We build handling robots and sell them through system integrators. Their customers move flat panels from one conveyor or table to another. The work is dull, the panels are awkward for one person, and few plants have room for a gantry. They ask for a six-axis industrial robot arm that arrives on its own floor stand, with a carrier ready for vacuum cups, and runs two shifts a day indoors in dust and splash.

It is a middle-priced product: buyers compare prices, but a stopped line costs them more than the difference. Worn parts and motors must be replaceable on site. The drives stand in a separate cabinet.

We have machining, sheet-metal, welding, printing, painting and assembly shops of our own. Foundries, forges, moulders, extruders, gear makers and the usual drive and bearing suppliers are within reach.

| Need | Target or limit |
|---|---|
| Yearly volume | 300 |
| Payload at the tool flange | 20 kg |
| Reach, first axis to wrist centre | 1.6 m |
| Panels, carried level under the wrist | to 12 kg, 1,000 x 500 mm |
| Conveyor heights, at 1.4 m from the robot's centre | 600 to 1,000 mm |
| Turn about the vertical | at least ±150° |
| Speed, first three axes / wrist axes | at least 130 / 250 °/s |
| Repeatability | ±0.1 mm |
| Cup positions spread over | at least 450 mm |
| Floor taken by the stand | at most 700 x 600 mm |
| Mass with stand and carrier | at most 400 kg |
| Protection | IP54 |
| Position kept with power off | 3 months |
| Supply | three-phase 400 V |
| Tool flange | ISO 9409-1-50-4-M6 |
| Safety | ISO 10218-1 |

## Design

## Reach and shoulder height

The wrist centre reaches 160 + 730 + √(720² + 135²) = 1,622 mm from axis 1: shoulder offset, lower arm, forearm with its offset.

The tool hangs plumb, with the beam's underside 354 mm below the wrist centre. Conveyors at 600 to 1,000 mm put the wrist at 954 to 1,354 mm. A 560 mm stand puts axis 2 at 1,110 mm, so the wrist is never more than 244 mm from shoulder height. The radius there is 160 + √(1,462² − 244²) = 1,602 mm. Cups 100 mm high still leave 1,581 mm.

## What each axis must give

I assume link masses of 35, 30, 15 and 4 kg from lower arm to wrist. They are estimates until weighed.

| Axis | Worst case | Needs, N m | Rated / peak, N m |
|---|---|---|---|
| 1 | 150 kg m² to 170°/s in 0.3 s | 1,480 briefly | 840 / 2,450 |
| 2 | arm level, 20 kg at the flange | 890 | 1,070 / 2,750 |
| 3 | forearm level, 20 kg | 280 | 410 / 1,030 |
| 4, 5 | tool held level: 14 kg at 0.354 m, 6 kg at 0.28 m, wrist 4 kg at 0.05 m | 67 | 76 / 216 and 67 / 157 |
| 6 | panel and beam, 1.4 kg m², to 250°/s in 0.2 s | 30 briefly | 23 / 70 |

Each rating is the lesser of the reducer's own and motor torque x ratio x efficiency. For axis 2 the latter is 9.55 x 141 x 0.8 = 1,077 N m.

Axes 1 to 3 get cycloidal reducers for torque and shock. Axes 4 to 6 get strain wave units, which are short and have little backlash. The reducers' main bearings carry the joints; their tilting ratings must be confirmed.

## Four layout choices

| Choice | Taken | Alternative, and why it loses |
|---|---|---|
| Leads at axis 1 | hollow reducer, motor 96 mm beside the axis | Motor on the axis, leads outside: 340° round a 410 mm turntable needs 1.2 m of swinging slack |
| Axis 3 drive | in the elbow | At the shoulder, with a parallel link: it saves 11.9 kg x 0.73 m = 85 N m, 8 % of axis 2, but adds joints and a rod beside the folding forearm |
| Axis 6 motor | frameless, built into the wrist | A housed 60 mm servo in line makes the stack 180 mm long instead of 138 |
| Stand | welded tube, about 93 kg | Cast pedestal, 400 mm square with 12 mm walls and two flanges: about 160 kg, which takes the total past 400 kg |

The lower arm stands on one side, so the forearm can fold past it. It is a closed box with a 9 mm wall under its cable cover, because an open channel twists far more.

## Stopping a runaway arm

At full speed axis 1 carries ½ x 150 x 2.97² = 660 J. A pin under the turntable meets a soft steel tongue in the base at 171.6°. Peak drive torque puts 2,450 / 0.148 = 17 kN on them. On a 40 mm lever that puts 220 MPa on the tongue's 27 x 25 mm root, under the 345 MPa yield of S355: it stays straight, though the pin may dent it. A full-speed run bends the tongue at about 36 kN: 660 J / 36 kN = 18 mm, or 24° on its lever. Plate is often stronger than its minimum, so the pin is sized for 60 kN. The tongue unscrews from outside.

Axes 2 and 3 run onto polyurethane buffers that their stops meet flat. The lower arm's flanks are 15 mm thick there. On axis 2, 420 J over 17 mm averages 25 kN; at 0.24 m that tilts reducer 1 with 6 kN m, and about twice that at the peak. Hollow units of its torque are usually listed for about 5 kN m at most, so longer, softer buffers or a stronger main bearing must come before this run is tested. Every axis has a spring-applied brake.

## Joints in cast aluminium

Fifteen M10 screws on a 122 mm circle hold the lower arm to reducer 2. Peak torque asks 2,750 / 0.061 = 45 kN of friction; 15 x 39 kN x 0.15 gives 88 kN. A 5 mm steel ring spreads the heads' pressure on the casting. A pilot centres the joint and a diamond pin clocks it, so two close fits never fight.

In the wrist, the trunnion opposite reducer 5 has 0.3 mm of play on its pilot. It settles in its bearing before it is tightened, and so does not strain the reducer.

## Leads that twist

Each of six motors has its own power and signal lead. The twelve fill under 40 % of the 40 mm tube in axis 1. Between their clamps 975 mm of lead share 170°, or 174° a metre, against the 360° that they bear. Along axis 4, 950 mm share the same angle. At axis 5 three thin leads roll in a guide and wind onto a drum. A corrugated conduit takes the harness up the lower arm.

## Carrying the cups

The beam is a channel, 680 x 114 x 98 mm. Its M6 threads spread over 7 x 73.5 = 514 mm. Lightening holes bring it to 3.7 kg. I allow 6 kg for the whole tool, which leaves 14 kg for panel and cups.

## Pieces at 300 a year

| Pieces | Material | Process, and what it asks |
|---|---|---|
| Base, turntable | ductile iron | sand cast; 3 mm stock on faces milled from two sides |
| Shoulder, lower arm, elbow, forearm, wrist housing, caps, hood, forearm covers | aluminium A356 | sand cast; draft, and openings for the cores that later serve as hatches |
| Stand tubes, pads and plate | steel S235 | sawn or laser-cut, welded |
| Flat covers, rings, motor plates | steel S235 | laser-cut |
| Load rings, stop tongue, cable and hose brackets | steel S355 | laser-cut; brackets bent |
| Stop pin, rotor shaft | 42CrMo4 | turned from heat-treated bar |
| Centre gear, pinion | 16MnCr5 | hobbed, case-hardened, seats ground |
| Tool flange, transition flange, cable tube 1 | steel C45 | turned |
| Beam, tool shaft and hub, motor housing, bearing plate, pulley 4 | aluminium 6061-T6 | milled or turned |
| Trunnion | aluminium 7075-T6 | turned |
| Cable drum, loop guide | PA12 | powder printed; free curves for the leads |

Dies for the castings would not pay at this volume. Motors, reducers, belts, bearings, seals, buffers, clamps, plugs and dowel pins are bought.

## Building and mending it

Turntable, shoulder, reducer 1 and base are joined on the bench. The harness, already wired to its connector panel, goes in through the rear window. This pedestal is set on the stand, and motor 1 is lowered through the shoulder's top hatch. Drive 2 and the lower arm follow, then the elbow with drives 3 and 4, and the forearm with the finished wrist. Grease is pressed through the cycloidal reducers, the remaining leads are pulled in, and the covers close on liquid gasket.

Motors 1 and 2 come out under the hatch and the shoulder cap. Slotted motor plates tension both belts. Drive 6 is changed as one cartridge.

## Check against the brief

| Target | Verdict |
|---|---|
| 300 a year | the processes suit six a week; shop hours per robot to be worked out |
| 20 kg | met on estimated masses; the load's centre must stay within (67 − 2) / (20 x 9.81) = 0.33 m of axis 5, and 0.11 m of axis 6 when that lies level |
| 1.6 m reach | met: 1,622 mm |
| 12 kg panels | met: 14 kg left for panel and cups |
| 600 to 1,000 mm at 1.4 m | met: 1,581 mm at the worst height, with 100 mm cups |
| ±150° | met: ±170° |
| 130 / 250 °/s | 150 and 300 at the slowest axes; torque at these motor speeds to be tested |
| ±0.1 mm | to be tested |
| 450 mm cup spread | met: 514 mm |
| 700 x 600 mm | met: 610 x 510 mm |
| 400 kg | 349 kg estimated; to be weighed |
| IP54 | to be tested |
| 3 months | met: 2.4 Ah / 0.6 mA = 4,000 h |
| 400 V; tool flange | met: motors 1 to 5 are rated for 400 V; four M6 on 50 mm, 31.5 mm recess, 6 mm pin |
| ISO 10218-1 | to be assessed |
| Two shifts a day | life of reducers, belts and leads to be worked out from the duty, then tested |
| Repair on site | motors 1 to 5 come out under their covers, drive 6 as a cartridge; belt 4 waits for plugs that part the wrist's leads, not in the model yet |
| Middle price | not costed |

Weak spots that stay open:

- Held level, the full tool takes all that axis 5 has, and 100 mm cups would exceed it. It is meant to work plumb, so the controller must limit its tilt under load.
- The conduit bends to an 85 mm radius, two diameters, at the ends of axis 2, so it must be the highly flexible kind, and its maker must confirm that radius in motion.
- Axes 4 to 6 have no hard stops; the controller limits them. An overrun would tear the leads at axis 4 and run the wrist into the forearm's fork at axis 5, so these limits must be safety-rated, or stops added.
- Splash can enter the base through the 2 mm gap under the dust ring and the 1 mm gaps above and below the stop tongue. Four 9 mm fixture holes lead on to the connector space and need plugs before the IP54 test. Water would then stand 24 mm deep round the foot of reducer 1, so the base also needs a drain.
- The beam starts as a 20.5 kg bar. An extruded channel would save most of the chips, at the price of a die.

design.py (build123d, millimetres) builds the pieces and their assembly, and ends with product, the parts list, where each made piece names the folder of its shop programs. Its other words: bodies: what moves as one, the first standing still; joins: how the copies of a body hold; joints: a tree, each at 0 in the pose drawn; couples: gears, screws, belts and cables; cables: drawn only; order: each copy with the way it comes from, and how far; show: about six seconds of the product at work; stands: false if it is held, hung or bolted down; mounted: what a wall, door or bench holds; yearly: how many are made in a year; spec: the ratings, loads, sizes and flows of such a product; drives: what moves each axis; tools: tool points with their payload. Part 1 of 5:

FILE: design.py
"""Six-axis handling robot, 20 kg and 1.6 m, on a welded stand, with the beam of a vacuum gripper.

Each link's pieces are drawn in that link's frame, with the arm upright and the forearm level along -y.
"""

import math
from functools import cache
from typing import NamedTuple

from build123d import *


# ---------------------------------------------------------------- ways to say where things are


class Side(NamedTuple):
    """A side of a piece: u and v lie in it, levels count along w, and it looks toward way * w."""

    u: Vector
    v: Vector
    w: Vector
    way: int = 1
    origin: Vector = Vector()

    @property
    def out(self):
        return self.w * self.way

    @property
    def back(self):
        return self._replace(way=-self.way)

    def point(self, u, v, level):
        return self.origin + self.u * u + self.v * v + self.w * level

    def plane(self, level, u=0, v=0):
        return Plane(self.point(u, v, level), x_dir=self.u, z_dir=self.out)


EX, EY, EZ = Vector(1, 0, 0), Vector(0, 1, 0), Vector(0, 0, 1)
RIGHT, REAR, TOP = Side(EY, EZ, EX), Side(EX, EZ, EY), Side(EX, EY, EZ)
LEFT, FRONT, UNDER = RIGHT.back, REAR.back, TOP.back


def slanted(place):
    plane = Plane(place)
    return Side(plane.x_dir, plane.y_dir, plane.z_dir, 1, plane.origin)


def radial(angle):
    """The side that looks away from the z axis at this angle; v is the height."""
    return Side(Vector(*polar(1, angle + 90)), EZ, Vector(*polar(1, angle)))


def polar(r, angle, u=0, v=0):
    return (u + r * math.cos(math.radians(angle)), v + r * math.sin(math.radians(angle)))


def circle_of(pcd, count, start=0, u=0, v=0):
    return [polar(pcd / 2, start + 360 * k / count, u, v) for k in range(count)]


def groups_of(pcd, groups, each, step, start):
    return [polar(pcd / 2, start + 360 * g / groups + step * (k - (each - 1) / 2)) for g in range(groups) for k in range(each)]


def grid(us, vs):
    return [(u, v) for u in us for v in vs]


def rect(u0, u1, v0, v1, r=0):
    """An outline is a list of corners (u, v, radius)."""
    return [(u0, v0, r), (u1, v0, r), (u1, v1, r), (u0, v1, r)]


def square(half, r, u=0, v=0):
    return rect(u - half, u + half, v - half, v + half, r)


def mirrored(half):
    """The outline whose half above v = 0 is given."""
    return half + [(u, -v, r) for u, v, r in half[::-1] if v]


def turned_by(outline, angle, u=0, v=0):
    return [(*polar(math.hypot(a, b), math.degrees(math.atan2(b, a)) + angle, u, v), r) for a, b, r in outline]


def inset(outline, by):
    """The outline moved inward all round."""
    corners = [Vector(u, v) for u, v, _ in outline]
    sense = math.copysign(1, sum(a.cross(b).Z for a, b in zip(corners, corners[1:] + corners[:1])))
    moved = []
    for k, (corner, (_, _, r)) in enumerate(zip(corners, outline)):
        a, b = (EZ.cross(step.normalized()) * sense for step in (corner - corners[k - 1], corners[(k + 1) % len(corners)] - corner))
        corner = corner + (a + b) * (by / (1 + a.dot(b)))
        moved.append((corner.X, corner.Y, max(r - by * math.copysign(1, a.cross(b).Z * sense), min(r, 2))))
    return moved


class Disc(NamedTuple):
    d: float
    u: float = 0
    v: float = 0


class Slot(NamedTuple):
    """A slot along u."""

    d: float
    travel: float
    u: float = 0
    v: float = 0


class Pocket(NamedTuple):
    """A machined face, seat or bore, from top down to floor. cored: what is open beforehand; island: what stands."""

    name: str
    side: Side
    shape: object
    floor: float
    top: float
    cored: object = None
    island: object = None
    lead: float = 0  # lead-in chamfer at the top; a seat that has one is an H7 fit


class Holes(NamedTuple):
    """kind: drill, sink (flat floor), ream or tap; point: of the drill, in degrees."""

    name: str
    side: Side
    points: list
    top: float
    depth: float
    d: float
    kind: str = "drill"
    through: bool = False
    pitch: float = 0
    point: float = 140


# ISO 4762 socket screws: pitch, head diameter, key, clearance hole, counterbore
METRIC = {2.5: (0.45, 4.5, 2, 2.9, 6), 3: (0.5, 5.5, 2.5, 3.4, 6), 4: (0.7, 7, 3, 4.5, 8), 5: (0.8, 8.5, 4, 5.5, 10), 6: (1, 10, 5, 6.6, 11),
          8: (1.25, 13, 6, 9, 15), 10: (1.5, 16, 8, 11, 18), 12: (1.75, 18, 10, 13.5, 20), 16: (2, 24, 14, 18, 26)}


def tap_drill(d, pitch):
    return round(d - pitch + 0.01, 1)


class Bolts(NamedTuple):
    """A set of screws: their heads bear at the level seat, their threads start at the level joint."""

    side: Side
    points: list
    m: float
    length: float
    seat: float
    joint: float

    def tapped(self, through=0):
        pitch = METRIC[self.m][0]
        depth = through or math.ceil(self.length - abs(self.seat - self.joint) + 2 * pitch)
        return Holes(f"M{self.m} threads", self.side, self.points, self.joint, depth, self.m, "tap", bool(through), pitch)

    def clear(self, top=None, bottom=None):
        top, bottom = self.seat if top is None else top, self.joint if bottom is None else bottom
        side = self.side if (top - bottom) * self.side.way > 0 else self.side.back
        return Holes(f"holes for M{self.m}", side, self.points, top, abs(top - bottom), METRIC[self.m][3], "drill", True)

    def sunk(self, top, d=0):
        return Holes(f"seats of the M{self.m} heads", self.side, self.points, top, abs(top - self.seat), d or METRIC[self.m][4], "sink")


class Servo(NamedTuple):
    """An AC servo motor with brake and absolute encoder, to the usual flange sizes."""

    rating: str
    flange: float
    pilot: float
    pilot_height: float
    pcd: float
    screw: float
    plate: float
    shaft: float
    reach: float
    key: tuple  # DIN 6885: width, height over the shaft, length
    lengths: tuple  # stator with flange, brake, encoder
    grams: tuple  # stator, rotor, brake, encoder
    tail_sockets: bool = False  # its sockets look to the rear, for a motor that lies deep in a housing


class Clamp(NamedTuple):
    """A pipe clamp to DIN 3015, of the light series."""

    group: int
    width: float
    height: float
    holes: tuple
    seat: float  # of the screw heads
    bore: float


class Cycloid(NamedTuple):
    """A two-stage cycloidal reducer; levels along its axis from the output face, which looks toward -x."""

    rating: str
    output: float
    body: float
    flange: float
    levels: tuple  # output face, front of the case, the flange's two faces, back of the case
    sun: float
    grams: tuple  # case, carrier, input shaft


# ---------------------------------------------------------------- axes and pose

STAND_HEIGHT = 560
SHOULDER_FORWARD, SHOULDER_HEIGHT = 160, 550
ARM_LENGTH = 730
ELBOW_OFFSET, FOREARM_LENGTH = 135, 720
WRIST_LENGTH = 110
ARM_LEAN, FOREARM_DIP, TOOL_TURN = 22.5, 14.5, -2.5

AXIS_2 = (-SHOULDER_FORWARD, SHOULDER_HEIGHT)
BASE = Pos(0, 0, STAND_HEIGHT)
HUB = BASE * Pos(0, *AXIS_2)
ARM = HUB * Rot(-ARM_LEAN, 0, 0)
ELBOW = ARM * Pos(0, 0, ARM_LENGTH) * Rot(ARM_LEAN + FOREARM_DIP, 0, 0)
FOREARM = ELBOW * Pos(0, -FOREARM_LENGTH, ELBOW_OFFSET)
WRIST = FOREARM * Rot(-FOREARM_DIP, 0, 0)
TOOL = WRIST * Rot(0, 0, TOOL_TURN)

STOCK = 3  # on cast faces that are machined
SLIP = 0.04  # off a pilot, for its fit in an H7 seat
CLOSE = 0.02  # off an h6 pilot
RUN = 0.1  # between the fixed and the turning part of a unit
PRESS = 0.02  # on a seat for a bearing ring or a dowel
DIAMOND_PLAY = 0.06  # off the two lands of a diamond pin, each a fifth of its diameter wide: it takes up 0.15 each way toward the round pin or pilot
EDGE_BREAK = 0.3  # on cut edges that a hand meets; it is milled, and not drawn
BOND = 0.02  # play round a small bearing ring that is set in retaining compound
FLOAT = 0.02  # play round the outer ring of a bearing that only steadies: it slides in by hand
END_PLAY = 0.5  # behind that ring
CORNER_CORD, CORNER_LEAD = 1.5, 2.1  # an O-ring at the root of a pilot, and the chamfer that squeezes it by 18 %
FACE_CORD, FACE_GROOVE = 4, (5.4, 3.1)  # an O-ring in a face, and its groove, which squeezes it by 22 %
NOTCH, NOTCH_DEPTH = 4, 4  # each axis has a zero notch on both its links; at zero a setting blade enters the two


def face_groove(side, face, bore, u=0, v=0):
    """The groove for an O-ring of this inner diameter, which is stretched by 1 mm onto the inner wall."""
    width, depth = FACE_GROOVE
    return Pocket("O-ring groove", side, Disc(bore + 1 + 2 * width, u, v), face - side.way * depth, face, island=Disc(bore + 1, u, v))


def grease_port(side, points, top, depth):
    """An M10 x 1 thread for a plug, and the way on from it."""
    return [Holes("grease port", side, points, top, 12, 10, "tap", False, 1), Holes("grease way", side, points, top, depth, 8.5, "drill", True)]


def zero_notch(side, face, inner, outer, angle=0, u=0, v=0):
    """A notch milled in a face, along a ray from u, v."""
    return Pocket("zero notch", side, turned_by(rect(inner, outer, -NOTCH / 2, NOTCH / 2, 1.9), angle, u, v), face - side.way * NOTCH_DEPTH, face)


def notched(half_width, half_height):
    """A small plate with a zero notch in its edge toward -v."""
    half, root = NOTCH / 2, NOTCH_DEPTH - half_height
    corners = rect(-half_width, half_width, -half_height, half_height, 2)
    return [corners[0], (-half, -half_height, 0), (-half, root, 0.5), (half, root, 0.5), (half, -half_height, 0), *corners[1:]]


# ---------------------------------------------------------------- motors

SERVO_130 = Servo("AC servo motor 3 kW 400 V, 9.55 N m, 130 flange, shaft seal, 24 V brake, PTC thermal protector, 17 bit absolute encoder", 130, 110, 6, 145, 8, 12, 22, 45, (6, 2.5, 25), (135, 40, 30), (6600, 2400, 1700, 300))
SERVO_100 = Servo("AC servo motor 1.5 kW 400 V, 4.77 N m, 100 flange, shaft seal, 24 V brake, PTC thermal protector, 17 bit absolute encoder", 100, 95, 5, 115, 8, 10, 19, 40, (6, 2.5, 22), (112, 35, 28), (3400, 1100, 900, 200), True)
SERVO_80 = Servo("AC servo motor 750 W 400 V, 2.39 N m, 80 flange, 24 V brake, PTC thermal protector, 17 bit absolute encoder", 80, 70, 3, 90, 5, 8, 19, 35, (6, 2.5, 18), (80, 32, 23), (1850, 600, 520, 130))
SERVO_60 = Servo("AC servo motor 400 W 400 V, 1.27 N m, 60 flange, 24 V brake, PTC thermal protector, 17 bit absolute encoder", 60, 50, 3, 70, 4, 7, 14, 30, (5, 2, 16), (72, 30, 23), (980, 300, 330, 90), True)
PLUG_HEIGHT = 14
TAIL_BOX, TAIL_BOX_W, SOCKET_STUB = 18, 20, 8  # the box that carries a power socket to the motor's tail, and the length of a socket's thread
ANGLED_PLUGS = ((17, 22, 15, 20, 24), (12, 16, 11, 17, 20))  # power and encoder: thread, nut, body, height and length of the lead's outlet


def motor_bolts(servo, side, face, length, u=0, v=0):
    return Bolts(side, circle_of(servo.pcd, 4, 45, u, v), servo.screw, length, face + side.way * servo.plate, face)


# ---------------------------------------------------------------- stand

STAND_PLATE, STAND_PLATE_T = rect(-305, 305, -255, 255, 25), 20
TUBE, TUBE_WALL, TUBE_R = 60, 4, 8
LEG_X, LEG_Y = 268, 218
PAD, PAD_T, ANCHOR_HOLE = rect(-100, 37, -100, 37, 10), 15, Disc(18, -68, -68)  # floor pads
LEG_LENGTH = STAND_HEIGHT - STAND_PLATE_T - PAD_T
RAIL_HEIGHTS = (PAD_T + TUBE / 2, STAND_HEIGHT - STAND_PLATE_T - TUBE / 2)
LONG_RAIL, SHORT_RAIL = 2 * LEG_X - TUBE, 2 * LEG_Y - TUBE

# ---------------------------------------------------------------- base and axis 1

BASE_RIM, BASE_DECK = 171, 117
BASE_SHELL = [(0, -STOCK, 0), (188, -STOCK, 0), (184.5, BASE_RIM + STOCK, 0), (0, BASE_RIM + STOCK, 0)]
BASE_WELL = [(0, BASE_DECK + STOCK, 0), (97, BASE_DECK + STOCK, 3), (99, 110, 4), (174, 110, 6), (176, 180, 0), (0, 180, 0)]
BASE_CELLAR = [(0, -6, 0), (179, -6, 0), (176, 99, 6), (96, 99, 4), (92, 89, 3), (0, 89, 0)]
FOOT, FOOT_T = [(96, 96, 4), (96, 202, 10), (208, 202, 16), (208, 96, 10)], 30
SHORT_RIB = [(24, rect(99, 113, 135, 195, 4)), (115, rect(101.5, 110.5, 135, 159, 4))]
TALL_RIB = [(24, rect(135, 203, 99, 113, 4)), (72, rect(135, 186, 100, 112, 4)), (160, rect(135, 171, 102, 110, 3))]
SHORT_ROOT = [(-STOCK, [(84, 150, 2), (104, 150, 2), (104, 180, 2), (84, 165, 2)]), (112, [(96, 140, 2), (106, 140, 2), (106, 157, 2), (96, 153, 2)])]
TALL_ROOT = [(-STOCK, [(150, 84, 2), (150, 104, 2), (180, 104, 2), (165, 84, 2)]), (158, [(145, 92, 2), (145, 105, 2), (166, 105, 2), (158, 92, 2)])]
SKIRT, SKIRT_T = mirrored([(-92, 172, 4), (-64, 201, 8), (64, 201, 8), (92, 172, 4)]), 18
LABEL_PAD, LABEL_PAD_T = rect(-21, 21, -205, -170, 3), 48
PLUG_BOX, PLUG_BOX_T, PLUG_FACE = rect(-106, 106, 100, 233, 8), 116, 233
PLUG_WINDOW = rect(-79, 79, 10, 100, 6)
# Axis 1 stops at 171.6 degrees, where a pin under the turntable meets a tongue that is screwed into the back of the base. The drive's peak torque leaves
# both as they are. A run at full speed (660 J) bends the tongue by 24 degrees at 36 kN, and it is changed from outside; the pin bears 60 kN
STOP_AT, STOP_PIN, STOP_PIN_END, STOP_COLLAR, STOP_COLLAR_Z = (0, -148), 28, 137, 42, (163, 180)
TONGUE_UNDER, TONGUE_T, TONGUE_PAD_FACE, TONGUE_BACK = 135, 25, 190, 215
TONGUE_HALF = [(61, TONGUE_BACK, 4), (61, TONGUE_PAD_FACE, 1), (29, TONGUE_PAD_FACE, 0), (29, TONGUE_PAD_FACE - 2, 0), (13.5, TONGUE_PAD_FACE - 2, 6), (5, 128, 3)]
TONGUE_PAD, TONGUE_WINDOW = rect(-62, 62, 160, TONGUE_PAD_FACE, 3), rect(-30, 30, TONGUE_UNDER - 1, TONGUE_UNDER + TONGUE_T + 1, 2)
TABLE_UNDER, TABLE_TOP, TABLE_D = 175, 200, 410
R1_OUTPUT, R1_BODY, R1_FLANGE, R1_INPUT, R1_BORE = 176, 200, 250, 74, 47  # hollow cycloidal reducer
R1_FACE, R1_FLANGE_UNDER, R1_TOP, R1_RATIO = 114, 160, 186, 36.75
MODULE, GEAR_TEETH, PINION_TEETH, BACKLASH = 2, 72, 24, 0.1
MOTOR_1_Y, MOTOR_1_FACE = MODULE * (GEAR_TEETH + PINION_TEETH) / 2, 246
GEAR_UNDER, GEAR_TOP, GEAR_SEAT = 190, 208, 193
GEAR_BEARING, GEAR_BEARING_Z = (80, 100, 10), 212
TUBE_1, TUBE_1_BORE, TUBE_1_TOP, CELLAR_ROOF = 45, 40, 254, 92
TUBE_SEAL = (TUBE_1, 60, 8)

FOOT_BOLTS = Bolts(TOP, grid((-165, 165), (-165, 165)), 16, 50, FOOT_T, 0)
BASE_DOWELS = [(-135, -180), (135, -180)]  # a round pin and a diamond pin
STOP_PIN_BOLT = Bolts(UNDER, [STOP_AT], 16, 60, STOP_PIN_END, STOP_COLLAR_Z[1])
TONGUE_BOLTS = Bolts(REAR, grid((-46, 46), [TONGUE_UNDER + TONGUE_T / 2]), 12, 45, TONGUE_BACK, TONGUE_PAD_FACE)
CARRIER_1_BOLTS = Bolts(UNDER, groups_of(140, 3, 3, 30, 90), 12, 40, CELLAR_ROOF, R1_FACE)
CASE_1_BOLTS = Bolts(UNDER, circle_of(228, 10), 10, 30, R1_FLANGE_UNDER, TABLE_UNDER)
TUBE_1_BOLTS = Bolts(UNDER, circle_of(60, 4, 45), 5, 14, CELLAR_ROOF - 5, CELLAR_ROOF)
GEAR_BOLTS = Bolts(TOP, circle_of(62, 6), 5, 30, 215, GEAR_SEAT)
MOTOR_1_BOLTS = motor_bolts(SERVO_130, TOP, MOTOR_1_FACE, 25, 0, MOTOR_1_Y)
PINION_BOLT = Bolts(UNDER, [(0, MOTOR_1_Y)], 6, 20, 197.5, 201)
EARTH_BOLT = Bolts(UNDER, [polar(75, 150)], 6, 10, CELLAR_ROOF - 2, CELLAR_ROOF)  # on bare metal
CARRIER_RING, TOP_CARRIER_RING = 92, 73  # O-rings under the carriers of axes 1 and 2, and of axis 3
DUST_RING, DUST_RING_T = (408, 352), 2
DUST_BOLTS = Bolts(UNDER, circle_of(392, 10, 18), 6, 12, TABLE_UNDER - DUST_RING_T, TABLE_UNDER)
PLUG_PLATE, PLUG_PLATE_T = rect(-97, 97, 2, 110, 6), 4
PLUG_OUTER = PLUG_FACE + PLUG_PLATE_T
PLUG_PLATE_BOLTS = Bolts(REAR, grid((-89, 89), (10, 102)), 5, 12, PLUG_OUTER, PLUG_FACE)
SOCKET_X, SOCKET_Z, SOCKET_WIDE, SOCKET_TALL = (-58, 58), 55, 35, (65, 52)  # cut-outs of heavy-duty housings: 10B for power, 6B for signals
SOCKET_FLANGE, SOCKET_OVER_LEVER = 43, 57  # each has one locking lever, on its outer side
SOCKET_HOLES = [grid((-16, 16), (-tall / 2 - 9, tall / 2 + 9)) for tall in SOCKET_TALL]
SOCKET_BOLTS = Bolts(REAR, [(x + u, SOCKET_Z + v) for x, holes in zip(SOCKET_X, SOCKET_HOLES) for u, v in holes], 4, 8, PLUG_OUTER + 4, PLUG_OUTER)
BOARD_X, BOARD_SIZE, BOARD_T, BOARD_GAP = 0, (42, 72), 1.6, 7
BOARD_HOLES, BOARD_PLUGS, BOARD_LEAD_HOLE = grid((-17, 17), (-32, 32)), (25, -20), 10
BOARD_BOLTS = Bolts(FRONT, [(BOARD_X + u, SOCKET_Z + v) for u, v in BOARD_HOLES], 3, 12, PLUG_FACE - BOARD_GAP - BOARD_T, PLUG_FACE)
BATTERY_BOLTS = Bolts(REAR, grid([BOARD_X], (SOCKET_Z - 38, SOCKET_Z + 38)), 4, 6, PLUG_OUTER + 2, PLUG_OUTER)
LIFTING_THREADS = Holes("threads for eye bolts and jacking screws", UNDER, grid((-187, 187), (-140, 140)), 0, FOOT_T + 2, 10, "tap", True, 1.5)
# The harness is held by one clamp on the turntable, and by another on a shelf of the connector plate: the panel is wired on the bench,
# and comes out through its window with that clamp and 300 mm of the free loop
BIG_CLAMP, SMALL_CLAMP, CLAMP_L = Clamp(5, 71, 58, (-26, 26), 44, 42), Clamp(3, 50, 36, (-16.5, 16.5), 28, 25), 30
ANGLE_T, ANGLE_R, ANGLE_W, ANGLE_TOE = 4, 4, 76, -78  # the brackets of both
LOW_CLAMP_Y, SHELF_TOP, SHELF_GAP, SHELF_PRONGS, TOP_CLAMP_Z = 120, 18, 46, 76, 285
LOW_CLAMP_BOLTS = Bolts(TOP, grid(BIG_CLAMP.holes, [LOW_CLAMP_Y]), 6, 50, SHELF_TOP + BIG_CLAMP.seat, SHELF_TOP)
SHELF_BOLTS = Bolts(REAR, grid([hand * (ANGLE_W + SHELF_GAP) / 4 for hand in (-1, 1)], (34, SHELF_PRONGS - 8)), 5, 10, PLUG_OUTER, PLUG_FACE)
TOP_CLAMP_BOLTS = Bolts(REAR, grid(BIG_CLAMP.holes, [TOP_CLAMP_Z]), 6, 50, BIG_CLAMP.seat - BIG_CLAMP.height / 2, -BIG_CLAMP.height / 2)
ANGLE_BOLTS = Bolts(TOP, grid((-22, 22), [-62]), 6, 16, MOTOR_1_FACE + ANGLE_T, MOTOR_1_FACE)
# reducer 1 is filled from below, through a way in the deck, and purged at the turntable's rim
FILLER_ANGLE, FILLER_Z, FILLER_SEAT, FILLER_PLUG, FILLER_PITCH = -15, 101.5, 165, 14, 1.5
FILLER_SIDE = radial(FILLER_ANGLE)
FILLER_RIB = [(0, 85), (11, 85), (11, 140), (15, 148), (15, 180), (0, 180)]
FILLER = [Holes("well of the filler plug", FILLER_SIDE, [(0, FILLER_Z)], 187, 187 - FILLER_SEAT - 2, 18, point=118),
          Holes("filler thread", FILLER_SIDE, [(0, FILLER_Z)], FILLER_SEAT + 2, 17, FILLER_PLUG, "tap", False, FILLER_PITCH),
          Holes("filler way", FILLER_SIDE, [(0, FILLER_Z)], FILLER_SEAT, 122, tap_drill(FILLER_PLUG, FILLER_PITCH), point=118)]

BASE_CLAMP_HOLES = Holes("holes for the milling fixture", TOP, circle_of(280, 4, 45), 110, 11, 9, "drill", True)
TUBE_1_SEAT = Pocket("seat of the cable tube", UNDER, Disc(TUBE_1), BASE_DECK + 4, CELLAR_ROOF, Disc(38), lead=CORNER_LEAD)
EYE_SEATS = Holes("seats for eye bolts", TOP, LIFTING_THREADS.points, FOOT_T + 2, 2, 26, "sink")  # it is lifted without the tool, axis 2 at -40 degrees and axis 3 at 75
BASE_CUTS = [
    Pocket("mounting face", UNDER, rect(-212, 212, -209, 238, 20), 0, -4, Disc(350)),
    Pocket("seat of the carrier screws", UNDER, Disc(186), CELLAR_ROOF, 88, Disc(38)),
    TUBE_1_SEAT, CARRIER_1_BOLTS.clear(), TUBE_1_BOLTS.tapped(), EARTH_BOLT.tapped(),
    FOOT_BOLTS.clear(0, FOOT_T + 2),
    Holes("dowel holes", UNDER, BASE_DOWELS, 0, FOOT_T + 2, 8, "ream", True),
    LIFTING_THREADS,
    Pocket("rim", TOP, Disc(376), BASE_RIM, BASE_RIM + 4, Disc(346)),
    Pocket("deck", TOP, Disc(202), BASE_DECK, BASE_DECK + 4, Disc(TUBE_1)),
    Pocket("seat of the reducer's carrier", TOP, Disc(R1_OUTPUT), R1_FACE, BASE_DECK, Disc(TUBE_1), lead=0.8),
    face_groove(TOP, R1_FACE, CARRIER_RING),
    Holes("grease well", TOP, [polar(35, FILLER_ANGLE)], R1_FACE, 14, 18, "sink"), *FILLER,
    zero_notch(TOP, BASE_RIM, 180.5, 192),
    *[Pocket("seat of a foot screw", TOP, Disc(32, *p), FOOT_T, FOOT_T + 3, Disc(18, *p)) for p in FOOT_BOLTS.points],
    EYE_SEATS, PLUG_PLATE_BOLTS.tapped(), TONGUE_BOLTS.tapped(26),
    Holes("threads for a rating plate", FRONT, grid((-13, 13), (12, 38)), -205, 8, 4, "tap", False, 0.7),
]

GEAR_CASE = [(-88, -88, 86), (88, -88, 86), (88, 20, 40), (68, 163, 12), (-68, 163, 12), (-88, 20, 40)]
GEAR_ROOM = [(0, 168, 0), (97.5, 168, 0), (97, 185, 3), (74.5, 185, 2), (74, 208, 3), (47.5, 208, 2), (47, 219, 2), (23, 219, 0), (22, 255, 0), (0, 255, 0)]
SHOULDER_BOLTS = Bolts(UNDER, [*grid((-124, 124), (-70, 70)), *grid((-55, 55), [-152]), *grid((-98, 98), [138])], 12, 30, TABLE_UNDER + 13, TABLE_TOP)
SHOULDER_DOWELS = [(-124, 35), (124, -35)]  # a round pin and a diamond pin
SHOULDER_DOWEL_LINE = math.degrees(math.atan2(*SHOULDER_DOWELS[1][::-1]))
WELL_DEPTH = 6
TABLE_CLAMP_HOLES = Holes("holes for the milling fixture", TOP, grid((-114, 114), (-108, 104)), TABLE_TOP - WELL_DEPTH, TABLE_TOP - TABLE_UNDER - 2 * WELL_DEPTH, 9, "drill", True)  # in cast wells
PURGE_ANGLE = 93.5
TABLE_PORTS = [grease_port(TOP, [(-60, 20)], MOTOR_1_FACE, 35), grease_port(radial(PURGE_ANGLE), [(0, 191)], TABLE_D / 2 + 0.5, 83)]  # vent and purge
GEAR_BEARING_FLOOR = GEAR_BEARING_Z + GEAR_BEARING[2] + END_PLAY
STOP_PIN_THREAD = STOP_PIN_BOLT.tapped(TABLE_TOP - STOP_PIN_BOLT.joint)
TABLE_CUTS = [
    Pocket("underside", UNDER, Disc(TABLE_D + 6), TABLE_UNDER, TABLE_UNDER - 4, Disc(190)),
    Pocket("seat of the reducer's case", UNDER, Disc(R1_BODY), R1_TOP + 2, TABLE_UNDER, Disc(146), lead=1),
    Pocket("gear room", UNDER, Disc(154), 211, R1_TOP + 2, Disc(92)),
    Pocket("bearing seat", UNDER, Disc(GEAR_BEARING[1] + FLOAT), GEAR_BEARING_FLOOR, 211, Disc(44), lead=0.5),
    Pocket("relief for the inner ring", UNDER, Disc(93), 224, GEAR_BEARING_FLOOR, Disc(44)),
    Pocket("way of the cable tube", UNDER, Disc(50), 240, 224, Disc(42)),
    CASE_1_BOLTS.tapped(), DUST_BOLTS.tapped(), zero_notch(UNDER, TABLE_UNDER, 200.5, 212),
    SHOULDER_BOLTS.clear(TABLE_UNDER, TABLE_TOP + STOCK), SHOULDER_BOLTS.sunk(TABLE_UNDER),
    Pocket("seat of the stop pin", UNDER, Disc(STOP_COLLAR, *STOP_AT), STOP_PIN_BOLT.joint, TABLE_UNDER, lead=0.5), STOP_PIN_THREAD,
    Pocket("face for the shoulder", TOP, Disc(TABLE_D + 4), TABLE_TOP, TABLE_TOP + 4, island=inset(GEAR_CASE, -2)),
    Pocket("face for motor 1", TOP, inset(GEAR_CASE, -4), MOTOR_1_FACE, MOTOR_1_FACE + 4),
    Pocket("pinion room", TOP, Disc(60, 0, MOTOR_1_Y), R1_TOP, MOTOR_1_FACE),
    Pocket("pilot of motor 1", TOP, Disc(SERVO_130.pilot, 0, MOTOR_1_Y), MOTOR_1_FACE - SERVO_130.pilot_height - 1, MOTOR_1_FACE, Disc(60, 0, MOTOR_1_Y), lead=CORNER_LEAD),
    Pocket("seal seat", TOP, Disc(TUBE_SEAL[1]), MOTOR_1_FACE - TUBE_SEAL[2], MOTOR_1_FACE, Disc(42), lead=0.5),
    Pocket("recess at the zero mark", TOP, [(-78, -174, 3.5), (-34, -196, 20), (34, -196, 20), (78, -174, 3.5)], TABLE_TOP - 4, TABLE_TOP),
    MOTOR_1_BOLTS.tapped(), ANGLE_BOLTS.tapped(), *TABLE_PORTS[0], *TABLE_PORTS[1],
    Holes("dowel holes", TOP, SHOULDER_DOWELS, TABLE_TOP, 13, 10 - PRESS, "ream"),
    Holes("threads for eye bolts", TOP, grid((-175, 175), [-70]), TABLE_TOP, 18, 10, "tap", False, 1.5),  # DIN 580
]


SHOULDER_WALL = 8
COLUMN = [(TABLE_TOP - STOCK, rect(-138, 138, -168, 176, 58)), (305, rect(-134, 158, -177, 176, 46)), (362, rect(-130, 153, -181, 176, 44)),
          (386, rect(-128, 143, -181, 176, 44)), (400, rect(-122, 120, -178, 176, 40))]
MOTOR_HOOD = [(380, rect(-126, 124, -60, 175, 42)), (440, rect(-124, 122, -60, 175, 42)), (470, rect(-116, 114, -60, 168, 42)), (486, rect(-92, 90, -60, 146, 36))]
NECK, NECK_X = [(-180, 370, 5), (-180, 560, 5), (-70, 600, 20), (10, 470, 30), (10, 370, 5)], (-117, 100)
BARREL_D, BARREL_FACE, BARREL_STEP, CAP_JOINT = 220, -119, -36, 125
MOTOR_BOX = rect(AXIS_2[0] - 112, AXIS_2[0] + 112, AXIS_2[1] - 122, AXIS_2[1] + 112, 54)
REAR_WING = [(385, rect(-168, -90, 114, 169, 22)), (430, rect(-160, -90, 114, 169, 22)), (462, rect(-142, -80, 114, 163, 20)), (478, rect(-112, -60, 114, 150, 14))]
EAR, EAR_ANGLES, EAR_R = [(85, -34, 3), (135, -25, 12), (135, 25, 12), (85, 34, 3)], (52, 128, 232, 308), 122
BELT_RIB = [(300, rect(-136, 165, -188, -60, 44)), (304, rect(-137, 168, -192, -60, 46)), (316, rect(-137, 168, -192, -60, 46)), (320, rect(-136, 165, -188, -60, 44))]
UPRIGHT_RIBS, UPRIGHT_RIB = (-76, 4, 84), [(238, -171), (302, -187), (318, -189), (374, -183)]  # x; height and front
FLOOR_OPENING, FLOOR_TOP = [(-104, -134, 40), (104, -134, 40), (104, 70, 30), (75, 167, 12), (-75, 167, 12), (-104, 70, 30)], 234
CONDUIT_PLACE = Pos(-200, -5, 312) * Rot(0, 0, -10) * Rot(0, -26, 0) * Rot(20, 0, 0)
CONDUIT_SIDE, CONDUIT_PLATE, CONDUIT_PLATE_T = slanted(CONDUIT_PLACE), square(52, 8), 5
CONDUIT_BOSS = [(-110, rect(-12, 85, -35, 75, 14)), (-52, rect(-56, 95, -60, 62, 14)), (0, rect(-57, 80, -57, 57, 11))]
SIDE_BOX, SIDE_FACE = [(-232, rect(66, 148, 250, 384, 14)), (-195, rect(53, 156, 236, 384, 12)), (-110, rect(50, 164, 222, 384, 12))], -232
SIDE_COVER, SIDE_WINDOW = rect(69, 145, 253, 381, 12), rect(84, 130, 275, 360, 10)
# The arm's flanks meet the buffers flat, at 152.6 and -100 degrees. A run at full speed (420 J) presses one in by 17 mm, and the arm is then
# still clear of the screws, which stand on a tab of its steel plate
BUFFER, BUFFER_T, BUFFER_PLATE = [(-28, -30, 3), (28, -30, 3), (28, 30, 3), (-2, 30, 3), (-28, 10, 3)], 36, 4
BUFFER_TAB, BUFFER_HOLES = rect(-20, 20, -46, -25, 4), [(-11, -38), (11, -38)]
FRONT_BUFFER, BUFFER_TILT, REAR_BUFFER = (-194, -156, 289), 28, (-186, 82, SIDE_BOX[-1][1][2][1])  # the middles of their seats
BUFFER_PLACES = (Pos(*FRONT_BUFFER) * Rot(90 - BUFFER_TILT, 0, 0), Pos(*REAR_BUFFER) * Rot(0, 0, 180))
BUFFER_LUG = [(x, turned_by([(0, -47, 3), (depth, -47, 3), (depth, top + depth * math.tan(math.radians(BUFFER_TILT)), 3), (0, top, 3)], -BUFFER_TILT, *FRONT_BUFFER[1:]))
              for x, depth, top in ((-226, 44, 18), (-198, 48, 33), (-165, 54, 36), (-110, 62, 40))]
REAR_FACE, REAR_PAD, REAR_WINDOW = 179, rect(-92, 92, 244, 440, 20), rect(-70, 70, 266, 418, 14)
COVER_T = 3

REDUCER_2 = Cycloid("cycloidal reducer 190, 141 to 1, 1100 N m", 150, 160, 190, (-128, -122, -108, -90, -56), 36, (2300, 8200, 300))
R2_RATIO, MOTOR_2_FACE = 141, -30
CASE_2_BOLTS = Bolts(LEFT, circle_of(175, 16, 11.25, *AXIS_2), 8, 35, *REDUCER_2.levels[2:4])
MOTOR_2_BOLTS = motor_bolts(SERVO_130, RIGHT, MOTOR_2_FACE, 25, *AXIS_2)
SUN_2_BOLT = Bolts(LEFT, [AXIS_2], 6, 40, MOTOR_2_FACE - SERVO_130.reach - 25, MOTOR_2_FACE - SERVO_130.reach)
GUARD_T = 4
GUARD_BOLTS = Bolts(LEFT, [polar(EAR_R, a + d, *AXIS_2) for a in EAR_ANGLES for d in (-6, 6)], 8, 16, BARREL_FACE - GUARD_T, BARREL_FACE)
CAP_BOLTS = Bolts(RIGHT, [(AXIS_2[0] + u, AXIS_2[1] + v) for u, v in [*grid((-87, 87), (-95, 87)), *grid((-103, 103), [-28])]], 5, 25, CAP_JOINT + 15, CAP_JOINT)
CAP_ROWS = [(CAP_JOINT - STOCK, 0, 54), (172, 3, 58), (200, 12, 62), (219, 32, 58), (227, 62, 40)]  # level, inset, corner
CAP_WALL = 5
CONDUIT_PLATE_BOLTS = Bolts(CONDUIT_SIDE, grid((-42, 42), (-42, 42)), 5, 14, CONDUIT_PLATE_T, 0)
FITTING_PCD, FITTING_FLANGE, FITTING_T, FITTING_LENGTH, CONDUIT_D = 62, 72, 5, 55, 42
FITTING_HOLE, GRIP_T = 49, 10
LOW_FITTING_BOLTS = Bolts(CONDUIT_SIDE, circle_of(FITTING_PCD, 4), 4, 10, CONDUIT_PLATE_T + FITTING_T, CONDUIT_PLATE_T)
SIDE_COVER_BOLTS = Bolts(LEFT, grid((78, 136), (265, 369)), 5, 12, SIDE_FACE - COVER_T, SIDE_FACE)
REAR_COVER_BOLTS = Bolts(REAR, grid((-80, 80), (262, 342, 422)), 5, 12, REAR_FACE + COVER_T, REAR_FACE)
FRONT_BUFFER_BOLTS, REAR_BUFFER_BOLTS = (Bolts(slanted(place), BUFFER_HOLES, 8, 16, BUFFER_PLATE, 0) for place in BUFFER_PLACES)
GREASE_PORT, GREASE_FACE = (-42, 588), -279  # x and height; y
AIR_PORT, AIR_WELL = (-128, 266), -142
FOOT_NOTCH, FOOT_NOTCH_BACK = rect(-32, 32, TABLE_TOP - 10, TABLE_TOP + 11, 3), -163  # over the turntable's recess, with a thread in its back
ZERO_TAG, ZERO_TAG_T, TAG_HOLES = notched(11, 5), 3, [(-7, 0), (7, 0)]  # across the joint from the zero plates of axes 2 and 5
ZERO_2_HEIGHT = 12  # over axis 2
BARREL_TAG, BARREL_TAG_FACE = (-111, AXIS_2[1] + ZERO_2_HEIGHT), AXIS_2[0] - BARREL_D / 2 - 1
BARREL_TAG_BOLTS = Bolts(FRONT, [(BARREL_TAG[0] + v, BARREL_TAG[1] + u) for u, v in TAG_HOLES], 3, 8, BARREL_TAG_FACE - ZERO_TAG_T, BARREL_TAG_FACE)

HOOD_TOP = MOTOR_HOOD[-1][0]
HATCH_RIM, HATCH, HATCH_DEPTH = rect(-92, 92, 0, REAR_FACE, 14), rect(-68, 68, 14, 165, 10), 18  # motor 1 lifts out here
HATCH_BOLTS = Bolts(TOP, grid((-80, 80), (24, 126)), 8, 16, HOOD_TOP + COVER_T, HOOD_TOP)
CLAMP_THREADS = Holes("plugged threads for the milling fixture", RIGHT, grid((94, 120), (287, 348)), 168, 25, 10, "tap", True, 1)  # on cast bosses
KNOCK_OUTS = Holes("holes for the milling fixture, and to push reducer 2 out", RIGHT, circle_of(175, 4, 0, *AXIS_2), MOTOR_2_FACE + STOCK, 66, 9, "drill", True)

SHOULDER_PORT = grease_port(FRONT, [GREASE_PORT], GREASE_FACE, 84)  # on the motor's side of reducer 2; the other port is in the arm's hub
AIR_WAY = grease_port(LEFT, [AIR_PORT], BUFFER_LUG[0][0], 12)[:1] + [Holes("way for sealing air", LEFT, [AIR_PORT], BUFFER_LUG[0][0], 88, 9, "drill", True)]
MOTOR_2_PILOT = Pocket("pilot of motor 2", RIGHT, Disc(SERVO_130.pilot, *AXIS_2), -54, MOTOR_2_FACE, Disc(102, *AXIS_2), lead=CORNER_LEAD)
SHOULDER_CUTS = [
    Pocket("foot", UNDER, inset(COLUMN[0][1], -8), TABLE_TOP, TABLE_TOP - 4, FLOOR_OPENING),
    SHOULDER_BOLTS.tapped(), Holes("dowel holes", UNDER, SHOULDER_DOWELS, TABLE_TOP, 14, 10, "ream"),
    Pocket("face of the barrel", LEFT, Disc(284, *AXIS_2), BARREL_FACE, BARREL_FACE - 4, Disc(180, *AXIS_2)),
    Pocket("room for the reducer's flange", LEFT, Disc(REDUCER_2.flange + 2, *AXIS_2), REDUCER_2.levels[3], BARREL_FACE, Disc(152, *AXIS_2)),
    Pocket("seat of reducer 2", LEFT, Disc(REDUCER_2.body, *AXIS_2), -53, REDUCER_2.levels[3], Disc(102, *AXIS_2), lead=1),
    CASE_2_BOLTS.tapped(), KNOCK_OUTS, HATCH_BOLTS.tapped(HATCH_DEPTH), CLAMP_THREADS, GUARD_BOLTS.tapped(), SIDE_COVER_BOLTS.tapped(),
    Pocket("face for the cap", RIGHT, inset(MOTOR_BOX, -6), CAP_JOINT, CAP_JOINT + 4, square(95, 62, *AXIS_2)),
    Pocket("face for motor 2", RIGHT, square(68, 11, *AXIS_2), MOTOR_2_FACE, MOTOR_2_FACE + 4, Disc(102, *AXIS_2)),
    MOTOR_2_PILOT, MOTOR_2_BOLTS.tapped(), CAP_BOLTS.tapped(),
    CONDUIT_PLATE_BOLTS.tapped(), REAR_COVER_BOLTS.tapped(), FRONT_BUFFER_BOLTS.tapped(), REAR_BUFFER_BOLTS.tapped(),
    *SHOULDER_PORT, *AIR_WAY, BARREL_TAG_BOLTS.tapped(), Holes("thread in the foot's notch", FRONT, [(0, TABLE_TOP + 5.5)], FOOT_NOTCH_BACK, 8, 5, "tap", False, 0.8),
]
CAP_CUTS = [Pocket("joint face", LEFT, inset(MOTOR_BOX, -16), CAP_JOINT, CAP_JOINT - 4, square(80, 60, *AXIS_2)), CAP_BOLTS.clear(CAP_JOINT, CAP_BOLTS.seat + 4),
            CAP_BOLTS.sunk(CAP_BOLTS.seat + 4)]

# ---------------------------------------------------------------- lower arm

ARM_FACE, ARM_BACK = -125, -250  # the faces toward the reducers, and the face under the cable cover
ARM_ROWS = [  # height, inner x, outer x, half width, bevel of the outer edges
    (20, -137, -191, 99, 3), (68, -137, -197, 99, 3), (122, -141, -245, 95, 9), (150, -145, -253, 92, 16), (210, -155, -253, 87, 17),
    (300, -167, -253, 82, 17), (420, -168, -253, 79, 17), (520, -152, -253, 79, 17), (572, -141, -253, 79, 17), (600, -136, -232, 79, 10),
    (628, -133, -203, 78, 4), (670, -131, -186, 77, 3), (720, -131, -173, 77, 3)]
ARM_WALL, ARM_HOLLOW = 9, (112, 640)
STRUCK_WALL, STRUCK_TO = 15, 300  # the flanks where the buffers meet them
LOW_HUB, LOW_HUB_OUT, LOW_RECESS, LOW_WEB = 212, -196, 164, -170
TOP_HUB, TOP_HUB_OUT, TOP_RECESS, TOP_WEB = 182, -176, 128, -156
ARM_CHANNEL = rect(-27, 27, 92, 622, 24)  # for the conduit
ARM_MOUTHS, HAND_HOLE = [rect(-27, 27, 92, 212, 24), rect(-27, 27, 540, 622, 24)], 56  # between them the wall under the cover closes the box
ARM_COVER = rect(-44, 44, 208, 566, 6)
ARM_COVER_BOLTS = Bolts(LEFT, grid((-36, 36), (220, 554)), 5, 12, ARM_BACK - COVER_T, ARM_BACK)
HOLDER_Z, HOLDER_SEAT, CONDUIT_X = (310, 440), -187, -218  # conduit holders
HOLDER_BOLTS = Bolts(LEFT, grid([0], HOLDER_Z), 5, 12, HOLDER_SEAT - 4, HOLDER_SEAT)
CARRIER_2_BOLTS = Bolts(LEFT, groups_of(122, 3, 5, 18, 90), 10, 60, LOW_WEB, REDUCER_2.levels[0])
REDUCER_3 = Cycloid("cycloidal reducer 160, 121 to 1, 412 N m", 122, 134, 160, (-128, -122, -110, -94, -66), 32, (1700, 4400, 200))
R3_RATIO, MOTOR_3_FACE = 121, -42
CARRIER_3_BOLTS = Bolts(LEFT, groups_of(98, 3, 4, 20, 90), 8, 40, TOP_WEB, REDUCER_3.levels[0])
LOAD_RING_2, LOAD_RING_3, LOAD_RING_T = (144, 102), (116, 78), 5  # steel under the screw heads: 125 MPa on the casting at full preload
DOWEL_ANGLE = 30  # the pilot centres each carrier, and a diamond pin clocks it
DOWEL_2, DOWEL_3 = (Holes("dowel hole", RIGHT, [polar(math.hypot(*bolts.points[0]), DOWEL_ANGLE)], bolts.joint, 14, d, "ream") for bolts, d in ((CARRIER_2_BOLTS, 10), (CARRIER_3_BOLTS, 8)))
HUB_RELIEF = 10  # the web behind each reducer's output, in which its second grease port is tapped
ARM_PORTS = [Holes("grease port", LEFT, [(0, z)], web - STOCK, STOCK + HUB_RELIEF, 10, "tap", True, 1) for web, z in ((LOW_WEB, 0), (TOP_WEB, ARM_LENGTH))]
# a rib across the arm ends in the two lugs that the buffer of axis 3 meets flat, 1.5 degrees past each end of the range: y, and top and underside from axis 3
STOP_RIB, STOP_RIB_X = [(0, -50, -135), (66, -63, -128), (106, -76.7, -90)], (-161, -128)
ZERO_PLATE, ZERO_PLATE_T, ZERO_HOLES = notched(13, 13), 3, [(-6, 7), (6, 7)]
HUB_PAD, HUB_PAD_FACE = rect(-166, -128, -22, 34, 5), -108
ARM_ZERO = (-145, ZERO_2_HEIGHT)
ARM_ZERO_BOLTS = Bolts(FRONT, [(ARM_ZERO[0] - v, ARM_ZERO[1] + u) for u, v in ZERO_HOLES], 4, 10, HUB_PAD_FACE - ZERO_PLATE_T, HUB_PAD_FACE)
CLAMP_PAD, CLAMP_PAD_FACE = rect(-194, -170, 406, 444, 6), -84


def at_elbow(holes):
    return holes._replace(points=[(u, v + ARM_LENGTH) for u, v in holes.points])


ARM_CUTS = [
    Pocket("face of the lower hub", RIGHT, Disc(LOW_HUB + 6), ARM_FACE, ARM_FACE + 4, Disc(84)),
    Pocket("seat of carrier 2", RIGHT, Disc(REDUCER_2.output), REDUCER_2.levels[0], ARM_FACE, Disc(84), lead=0.8),
    Pocket("face of the upper hub", RIGHT, Disc(TOP_HUB + 6, 0, ARM_LENGTH), ARM_FACE, ARM_FACE + 4, Disc(64, 0, ARM_LENGTH)),
    Pocket("seat of carrier 3", RIGHT, Disc(REDUCER_3.output, 0, ARM_LENGTH), REDUCER_3.levels[0], ARM_FACE, Disc(64, 0, ARM_LENGTH), lead=0.8),
    face_groove(RIGHT, REDUCER_2.levels[0], CARRIER_RING), face_groove(RIGHT, REDUCER_3.levels[0], TOP_CARRIER_RING, 0, ARM_LENGTH),
    Pocket("seat of the lower screws", LEFT, Disc(LOAD_RING_2[0] + 2), LOW_WEB + LOAD_RING_T, LOW_WEB - 4, island=Disc(LOAD_RING_2[1] - 2)),
    Pocket("seat of the upper screws", LEFT, Disc(LOAD_RING_3[0] + 2, 0, ARM_LENGTH), TOP_WEB + LOAD_RING_T, TOP_WEB - 4, island=Disc(LOAD_RING_3[1] - 2, 0, ARM_LENGTH)),
    CARRIER_2_BOLTS.clear(LOW_WEB + LOAD_RING_T), at_elbow(CARRIER_3_BOLTS.clear(TOP_WEB + LOAD_RING_T)), *ARM_PORTS,
    DOWEL_2._replace(d=DOWEL_2.d - PRESS), at_elbow(DOWEL_3._replace(d=DOWEL_3.d - PRESS)),
    zero_notch(RIGHT, ARM_FACE, 86, 98, 0, 0, ARM_LENGTH),
    Pocket("face for the cable cover", LEFT, rect(-66, 66, 112, 590, 12), ARM_BACK, ARM_BACK - 4),
    *[Pocket("seat of a conduit holder", LEFT, Disc(32, 0, z), HOLDER_SEAT, HOLDER_SEAT - 4) for z in HOLDER_Z],
    ARM_COVER_BOLTS.tapped(), HOLDER_BOLTS.tapped(), ARM_ZERO_BOLTS.tapped(),
    Holes("thread for a hose clamp", FRONT, [(-180, 424)], CLAMP_PAD_FACE, 8, 6, "tap", False, 1),
]

# ---------------------------------------------------------------- elbow, axes 3 and 4

AXIS_4 = (0, ELBOW_OFFSET)
ELBOW_FRONT, ELBOW_REAR, ELBOW_END, ELBOW_FACE = -155, 66, 123, -121
ELBOW_ROWS = [  # x, inset, top at the front, in the middle and at the rear
    (-120, 11, 164, 164, 128), (-115, 4, 178, 178, 146), (-102, 1, 196, 194, 168), (-66, 0, 226, 204, 196),
    (66, 0, 226, 204, 198), (102, 1, 196, 195, 190), (115, 4, 178, 178, 174), (120, 11, 164, 164, 160)]
ELBOW_BARREL, REDUCER_BARREL = 162, 178
ALU_WALL = 7
VISOR = [(-88, 58, 20), (106, 58, 20), (110, 172, 14), (62, 216, 14), (-52, 216, 14), (-92, 176, 14)]
VISOR_FLOOR, NOSE_D, NOSE_FACE = -128, 161, -150
ELBOW_WINDOW = [(-104, 63, 12), (109, 63, 6), (109, 162, 10), (88, 183, 10), (-66, 183, 10), (-104, 145, 10)]

ELBOW_HOOD = [(-116, 68, 14), (-80, 47, 14), (116, 47, 14), (116, 170, 20), (86, 197, 20), (-64, 197, 20), (-116, 145, 20)]
HOOD_FACE = [(-130, 74, 11), (-80, 45, 11), (130, 45, 11), (130, 215, 11), (-130, 215, 11)]  # it rises over the flange of reducer 3
HOOD_ROWS = [(ELBOW_REAR - STOCK, 0), (112, 3), (130, 14), (137, 32)]  # level, inset
ELBOW_CAP_ROWS = [(81, ELBOW_END - STOCK, 0), (79.5, 168, 24), (52, 190, 20), (0, 193, 0)]  # radius, level, rounding
HOOD_BOLTS = Bolts(REAR, [(-45, 190), (52, 190), (-80, 56), (80, 56)], 4, 20, ELBOW_REAR + 12, ELBOW_REAR)
ELBOW_CAP_BOLTS = Bolts(RIGHT, circle_of(150, 4, 45), 4, 20, ELBOW_END + 12, ELBOW_END)
CASE_3_BOLTS = Bolts(LEFT, circle_of(147, 16, 11.25), 6, 30, *REDUCER_3.levels[2:4])
MOTOR_3_BOLTS = motor_bolts(SERVO_100, RIGHT, MOTOR_3_FACE, 22)
SUN_3_BOLT = Bolts(LEFT, [(0, 0)], 6, 40, MOTOR_3_FACE - SERVO_100.reach - 25, MOTOR_3_FACE - SERVO_100.reach)
FITTING_AT, FITTING_FACE, FITTING_TURN = (-55, 146), -122, 60
TOP_FITTING_BOLTS = Bolts(LEFT, circle_of(FITTING_PCD, 4, FITTING_TURN, *FITTING_AT), 4, 12, FITTING_FACE - FITTING_T, FITTING_FACE)
# The buffer of axis 3 stands on a shoulder screw that sits in a fitted bore, and its foot in a pocket keeps it square. A run at full speed (150 J)
# presses one end in by 15 mm at 25 kN, which bends the screw with 550 of the 850 N m that it bears. Outlines lie along the ray from axis 3
STOP_3_ANGLE, STOP_3_R, STOP_3_OUT, STOP_3_FLOOR = 112.5, 109, -160, -118
STOP_3_AT = polar(STOP_3_R, STOP_3_ANGLE)
STOP_3_BLOCK, STOP_3_BOSS = mirrored([(94, 22, 10), (98, 38, 2), (126, 38, 2)]), rect(83, 130, -20, 20, 14)
STOP_3_FOOT, STOP_3_POCKET = rect(95.2, 119.6, -21.8, 21.8, 5), rect(95, 123, -22, 22, 5)
STOP_3_D, STOP_3_L, STOP_3_HEAD, STOP_3_THREAD = 20, 70, (30, 14, 10), (16, 22)  # ISO 7379: shoulder; head's diameter, height and key; thread and its length
STOP_3_BOLT = Bolts(LEFT, [STOP_3_AT], STOP_3_THREAD[0], STOP_3_L + STOP_3_THREAD[1], STOP_3_OUT, STOP_3_OUT + STOP_3_L)
RISER_SIDE, RISER, RISER_T = slanted(Pos(0, 0, 206) * Rot(-4, 0, 0)), rect(-62, 62, -88, 48, 8), 15
TOP_PLATE, TOP_PLATE_T = rect(-105, 105, -150, 170, 6), 8
TOP_PLATE_BOLTS = Bolts(RISER_SIDE, grid((-40, 40), (-72, 0)), 6, 35, RISER_T + TOP_PLATE_T, 0)
BLANK_BOLTS = Bolts(FRONT, [(-84, 155), (96, 125)], 6, 8, VISOR_FLOOR, VISOR_FLOOR)  # they close the holes for the milling fixture
INDEX_BLOCK, INDEX_BLOCK_T = rect(-114, -79, 112, 140, 2), 18
INDEX_PAD = rect(-115, -91, 111, 141, 3)  # under the block, and faced
INDEX_BOLTS = Bolts(FRONT, grid([-104], (119, 133)), 4, 25, ELBOW_FRONT - INDEX_BLOCK_T, ELBOW_FRONT)

# hollow strain wave unit, size 32
R4_FLANGE, R4_BODY, R4_OUTPUT, R4_SHAFT, R4_INPUT, R4_BORE, R4_RATIO = 147, 115, 97, 44, 54, 36, 50
R4_SEAT, R4_RING = -123, 165  # the ring that carries it, behind the elbow's front wall
R4_FACE, R4_BACK, R4_END = R4_SEAT - 25, R4_SEAT + 32.5, R4_SEAT + 39.5
CASE_4_BOLTS = Bolts(FRONT, circle_of(132, 12, 15, *AXIS_4), 5, 22, R4_SEAT - 11, R4_SEAT)
FLANGE_4_D, FLANGE_4_FACE, FLANGE_4_PILOT = 146, -165, 90
OUTPUT_4_BOLTS = Bolts(FRONT, circle_of(72, 12, 0, *AXIS_4), 5, 16, R4_FACE - 10, R4_FACE)
TUBE_4, TUBE_4_BORE, TUBE_4_END = 34, 30, -58
TUBE_4_BOLTS = Bolts(FRONT, circle_of(47, 3, 90, *AXIS_4), 3, 10, FLANGE_4_FACE - 7, FLANGE_4_FACE - 3)
BELT_PITCH, BELT_W, BELT_BACK, BELT_LAND = 5, 9, 1.17, 0.57  # HTD 5M
BELT_TOOTH = [(0.58, 1.94), (1.07, 1.6), (1.43, 0.97), (1.7, 0)]
GROOVE_W, GROOVE_DEPTH, PULLEY_FACE, PULLEY_HUB, PULLEY_RIM = 3.3, 2.2, 11, 8, 1.5
SMALL_TEETH, BIG_TEETH, BELT_4_SPAN, BELT_5_SPAN = 24, 40, 68.82, 190  # belts 300 and 500 long
BELT_4_SLOPE = -14
MOTOR_4_AT, MOTOR_4_FACE, PLATE_4_T = polar(BELT_4_SPAN, BELT_4_SLOPE, *AXIS_4), -45, 6
BELT_4_Y = R4_END + PULLEY_FACE / 2 + 5
PULLEY_4_BOLTS = Bolts(REAR, circle_of(45, 6, 0, *AXIS_4), 4, 20, R4_END + 16, R4_END)
MOTOR_4_BOLTS = motor_bolts(SERVO_80, REAR, MOTOR_4_FACE, 14, *MOTOR_4_AT)
PLATE_4_BOLTS = Bolts(REAR, grid((62, 84), (MOTOR_4_AT[1] - 47, MOTOR_4_AT[1] + 47)), 5, 16, MOTOR_4_FACE, MOTOR_4_FACE - PLATE_4_T)
PLATE_4 = [(28, 78, 4), (50, 64.5, 4), (106, 64.5, 4), (106, 160, 4), (94, 172, 4), (50, 172, 4), (28, 159, 4)]
PLATE_4_LEDGES = [rect(53, 118, 62, 80, 4), rect(55, 118, 158, 200, 4)]
PLATE_4_PADS = [rect(56, 92, 67.5, 79, 4), rect(56, 92, 159, 172, 4)]  # they stand on the ledges, and are faced
PLATE_4_SEATS = [Pocket("seat of motor plate 4", REAR, inset(pad, -1), PLATE_4_BOLTS.joint, PLATE_4_BOLTS.joint + STOCK) for pad in PLATE_4_PADS]
PLATE_4_LEDGE = PLATE_4_BOLTS.joint - 2

MOTOR_3_RING, ELBOW_MOUTH = 125, 141
MOTOR_3_PILOT = Pocket("pilot of motor 3", RIGHT, Disc(SERVO_100.pilot), -64, MOTOR_3_FACE, Disc(87), lead=CORNER_LEAD)
MOTOR_3_SEAT = Pocket("face for motor 3", RIGHT, Disc(MOTOR_3_RING + 1), MOTOR_3_FACE, MOTOR_3_FACE + 4, Disc(87))
ELBOW_PORT = grease_port(UNDER, [(-58, 0)], -REDUCER_BARREL / 2, 44)  # on the motor's side of reducer 3; the other port is in the arm's hub
ELBOW_CUTS = [
    Pocket("face of the barrel", LEFT, Disc(REDUCER_BARREL + 6), ELBOW_FACE, ELBOW_FACE - 4, Disc(150)),
    Pocket("room for the reducer's flange", LEFT, Disc(REDUCER_3.flange + 2), REDUCER_3.levels[3], ELBOW_FACE, Disc(126)),
    Pocket("seat of reducer 3", LEFT, Disc(REDUCER_3.body), -63, REDUCER_3.levels[3], Disc(87), lead=1),
    Pocket("face for the conduit fitting", LEFT, Disc(FITTING_FLANGE + 10, *FITTING_AT), FITTING_FACE, FITTING_FACE - 4, Disc(FITTING_HOLE, *FITTING_AT)),
    Pocket("seat of the buffer's foot", LEFT, turned_by(STOP_3_POCKET, STOP_3_ANGLE), STOP_3_FLOOR, FITTING_FACE - STOCK),
    Pocket("seat of the stop screw", LEFT, Disc(STOP_3_D, *STOP_3_AT), STOP_3_BOLT.joint, STOP_3_FLOOR, lead=0.5),
    CASE_3_BOLTS.tapped(), TOP_FITTING_BOLTS.tapped(), STOP_3_BOLT.tapped(),
    zero_notch(LEFT, ELBOW_FACE, 84.5, 96),
    Pocket("face for the cap", RIGHT, Disc(ELBOW_BARREL + 8), ELBOW_END, ELBOW_END + 4, Disc(138)),
    MOTOR_3_SEAT, MOTOR_3_PILOT,
    MOTOR_3_BOLTS.tapped(), ELBOW_CAP_BOLTS.tapped(), *ELBOW_PORT,
    Pocket("face of the nose", FRONT, Disc(NOSE_D + 1, *AXIS_4), NOSE_FACE, NOSE_FACE - 6, Disc(140, *AXIS_4)),
    Pocket("room for the reducer's flange", FRONT, Disc(R4_FLANGE + 2, *AXIS_4), R4_SEAT, NOSE_FACE, Disc(107, *AXIS_4)),
    Pocket("seat of reducer 4", FRONT, Disc(R4_BODY, *AXIS_4), -100, R4_SEAT, Disc(107, *AXIS_4), lead=0.8),
    Pocket("seat of the index block", FRONT, inset(INDEX_PAD, -6), ELBOW_FRONT, ELBOW_FRONT - 4),
    CASE_4_BOLTS.tapped(), INDEX_BOLTS.tapped(),
    Pocket("face for the hood", REAR, HOOD_FACE, ELBOW_REAR, ELBOW_REAR + 18, inset(ELBOW_WINDOW, 1)),
    *PLATE_4_SEATS, PLATE_4_BOLTS.tapped(), HOOD_BOLTS.tapped(),
    TOP_PLATE_BOLTS.tapped(), BLANK_BOLTS.tapped(ALU_WALL + 1),
]
HOOD_CUTS = [Pocket("joint face", FRONT, inset(ELBOW_HOOD, -16), ELBOW_REAR, ELBOW_REAR - 4, inset(ELBOW_HOOD, 24)),
             HOOD_BOLTS.clear(ELBOW_REAR, HOOD_BOLTS.seat + 4), HOOD_BOLTS.sunk(HOOD_BOLTS.seat + 4)]
ELBOW_CAP_CUTS = [Pocket("joint face", LEFT, Disc(ELBOW_BARREL + 30), ELBOW_END, ELBOW_END - 4, Disc(116)),
                  ELBOW_CAP_BOLTS.clear(ELBOW_END, ELBOW_CAP_BOLTS.seat + 4), ELBOW_CAP_BOLTS.sunk(ELBOW_CAP_BOLTS.seat + 4)]

# ---------------------------------------------------------------- forearm and axis 5 (origin at the wrist centre)

FOREARM_END = FOREARM_LENGTH + FLANGE_4_FACE
FOREARM_CONE = [(0, FOREARM_END + STOCK, 0), (73, FOREARM_END + STOCK, 0), (73, 538, 6), (50, 490, 60), (45.5, 440, 40), (45.5, 420, 0), (0, 420, 0)]
FOREARM_ROWS = [(440, 44, 44, 42), (400, 47, 45.5, 38), (350, 59, 51, 26), (310, 71, 56, 16), (270, 74, 58.5, 12)]  # y, half width, half height, corner
FORK_IN, SEAM = 49, 78
FORK = mirrored([(-71, 0, 50), (-55, 41, 30), (-24, 57, 30), (278, 61, 25), (308, 34, 20), (314, 0, 60)])
FORK_ROWS = [(FORK_IN, 11), (FORK_IN + 3, 4), (FORK_IN + 11, 0), (SEAM + STOCK, 0)]  # x, inset
SPINE = mirrored([(96, 0, 30), (102, 34, 20), (134, 57, 25), (290, 57, 0)])
BRACKET_PAD, BRACKET_SEAT = rect(-44, 44, 142, 216, 6), 62
FOREARM_POCKETS, FOREARM_SEAT, M8_WASHER = (30, 90, 150, 210, 270, 330), 541, (16, 8.4, 1.6)
FOREARM_BOLTS = Bolts(FRONT, [polar(59, a) for a in FOREARM_POCKETS], 8, 30, FOREARM_SEAT, FOREARM_END)
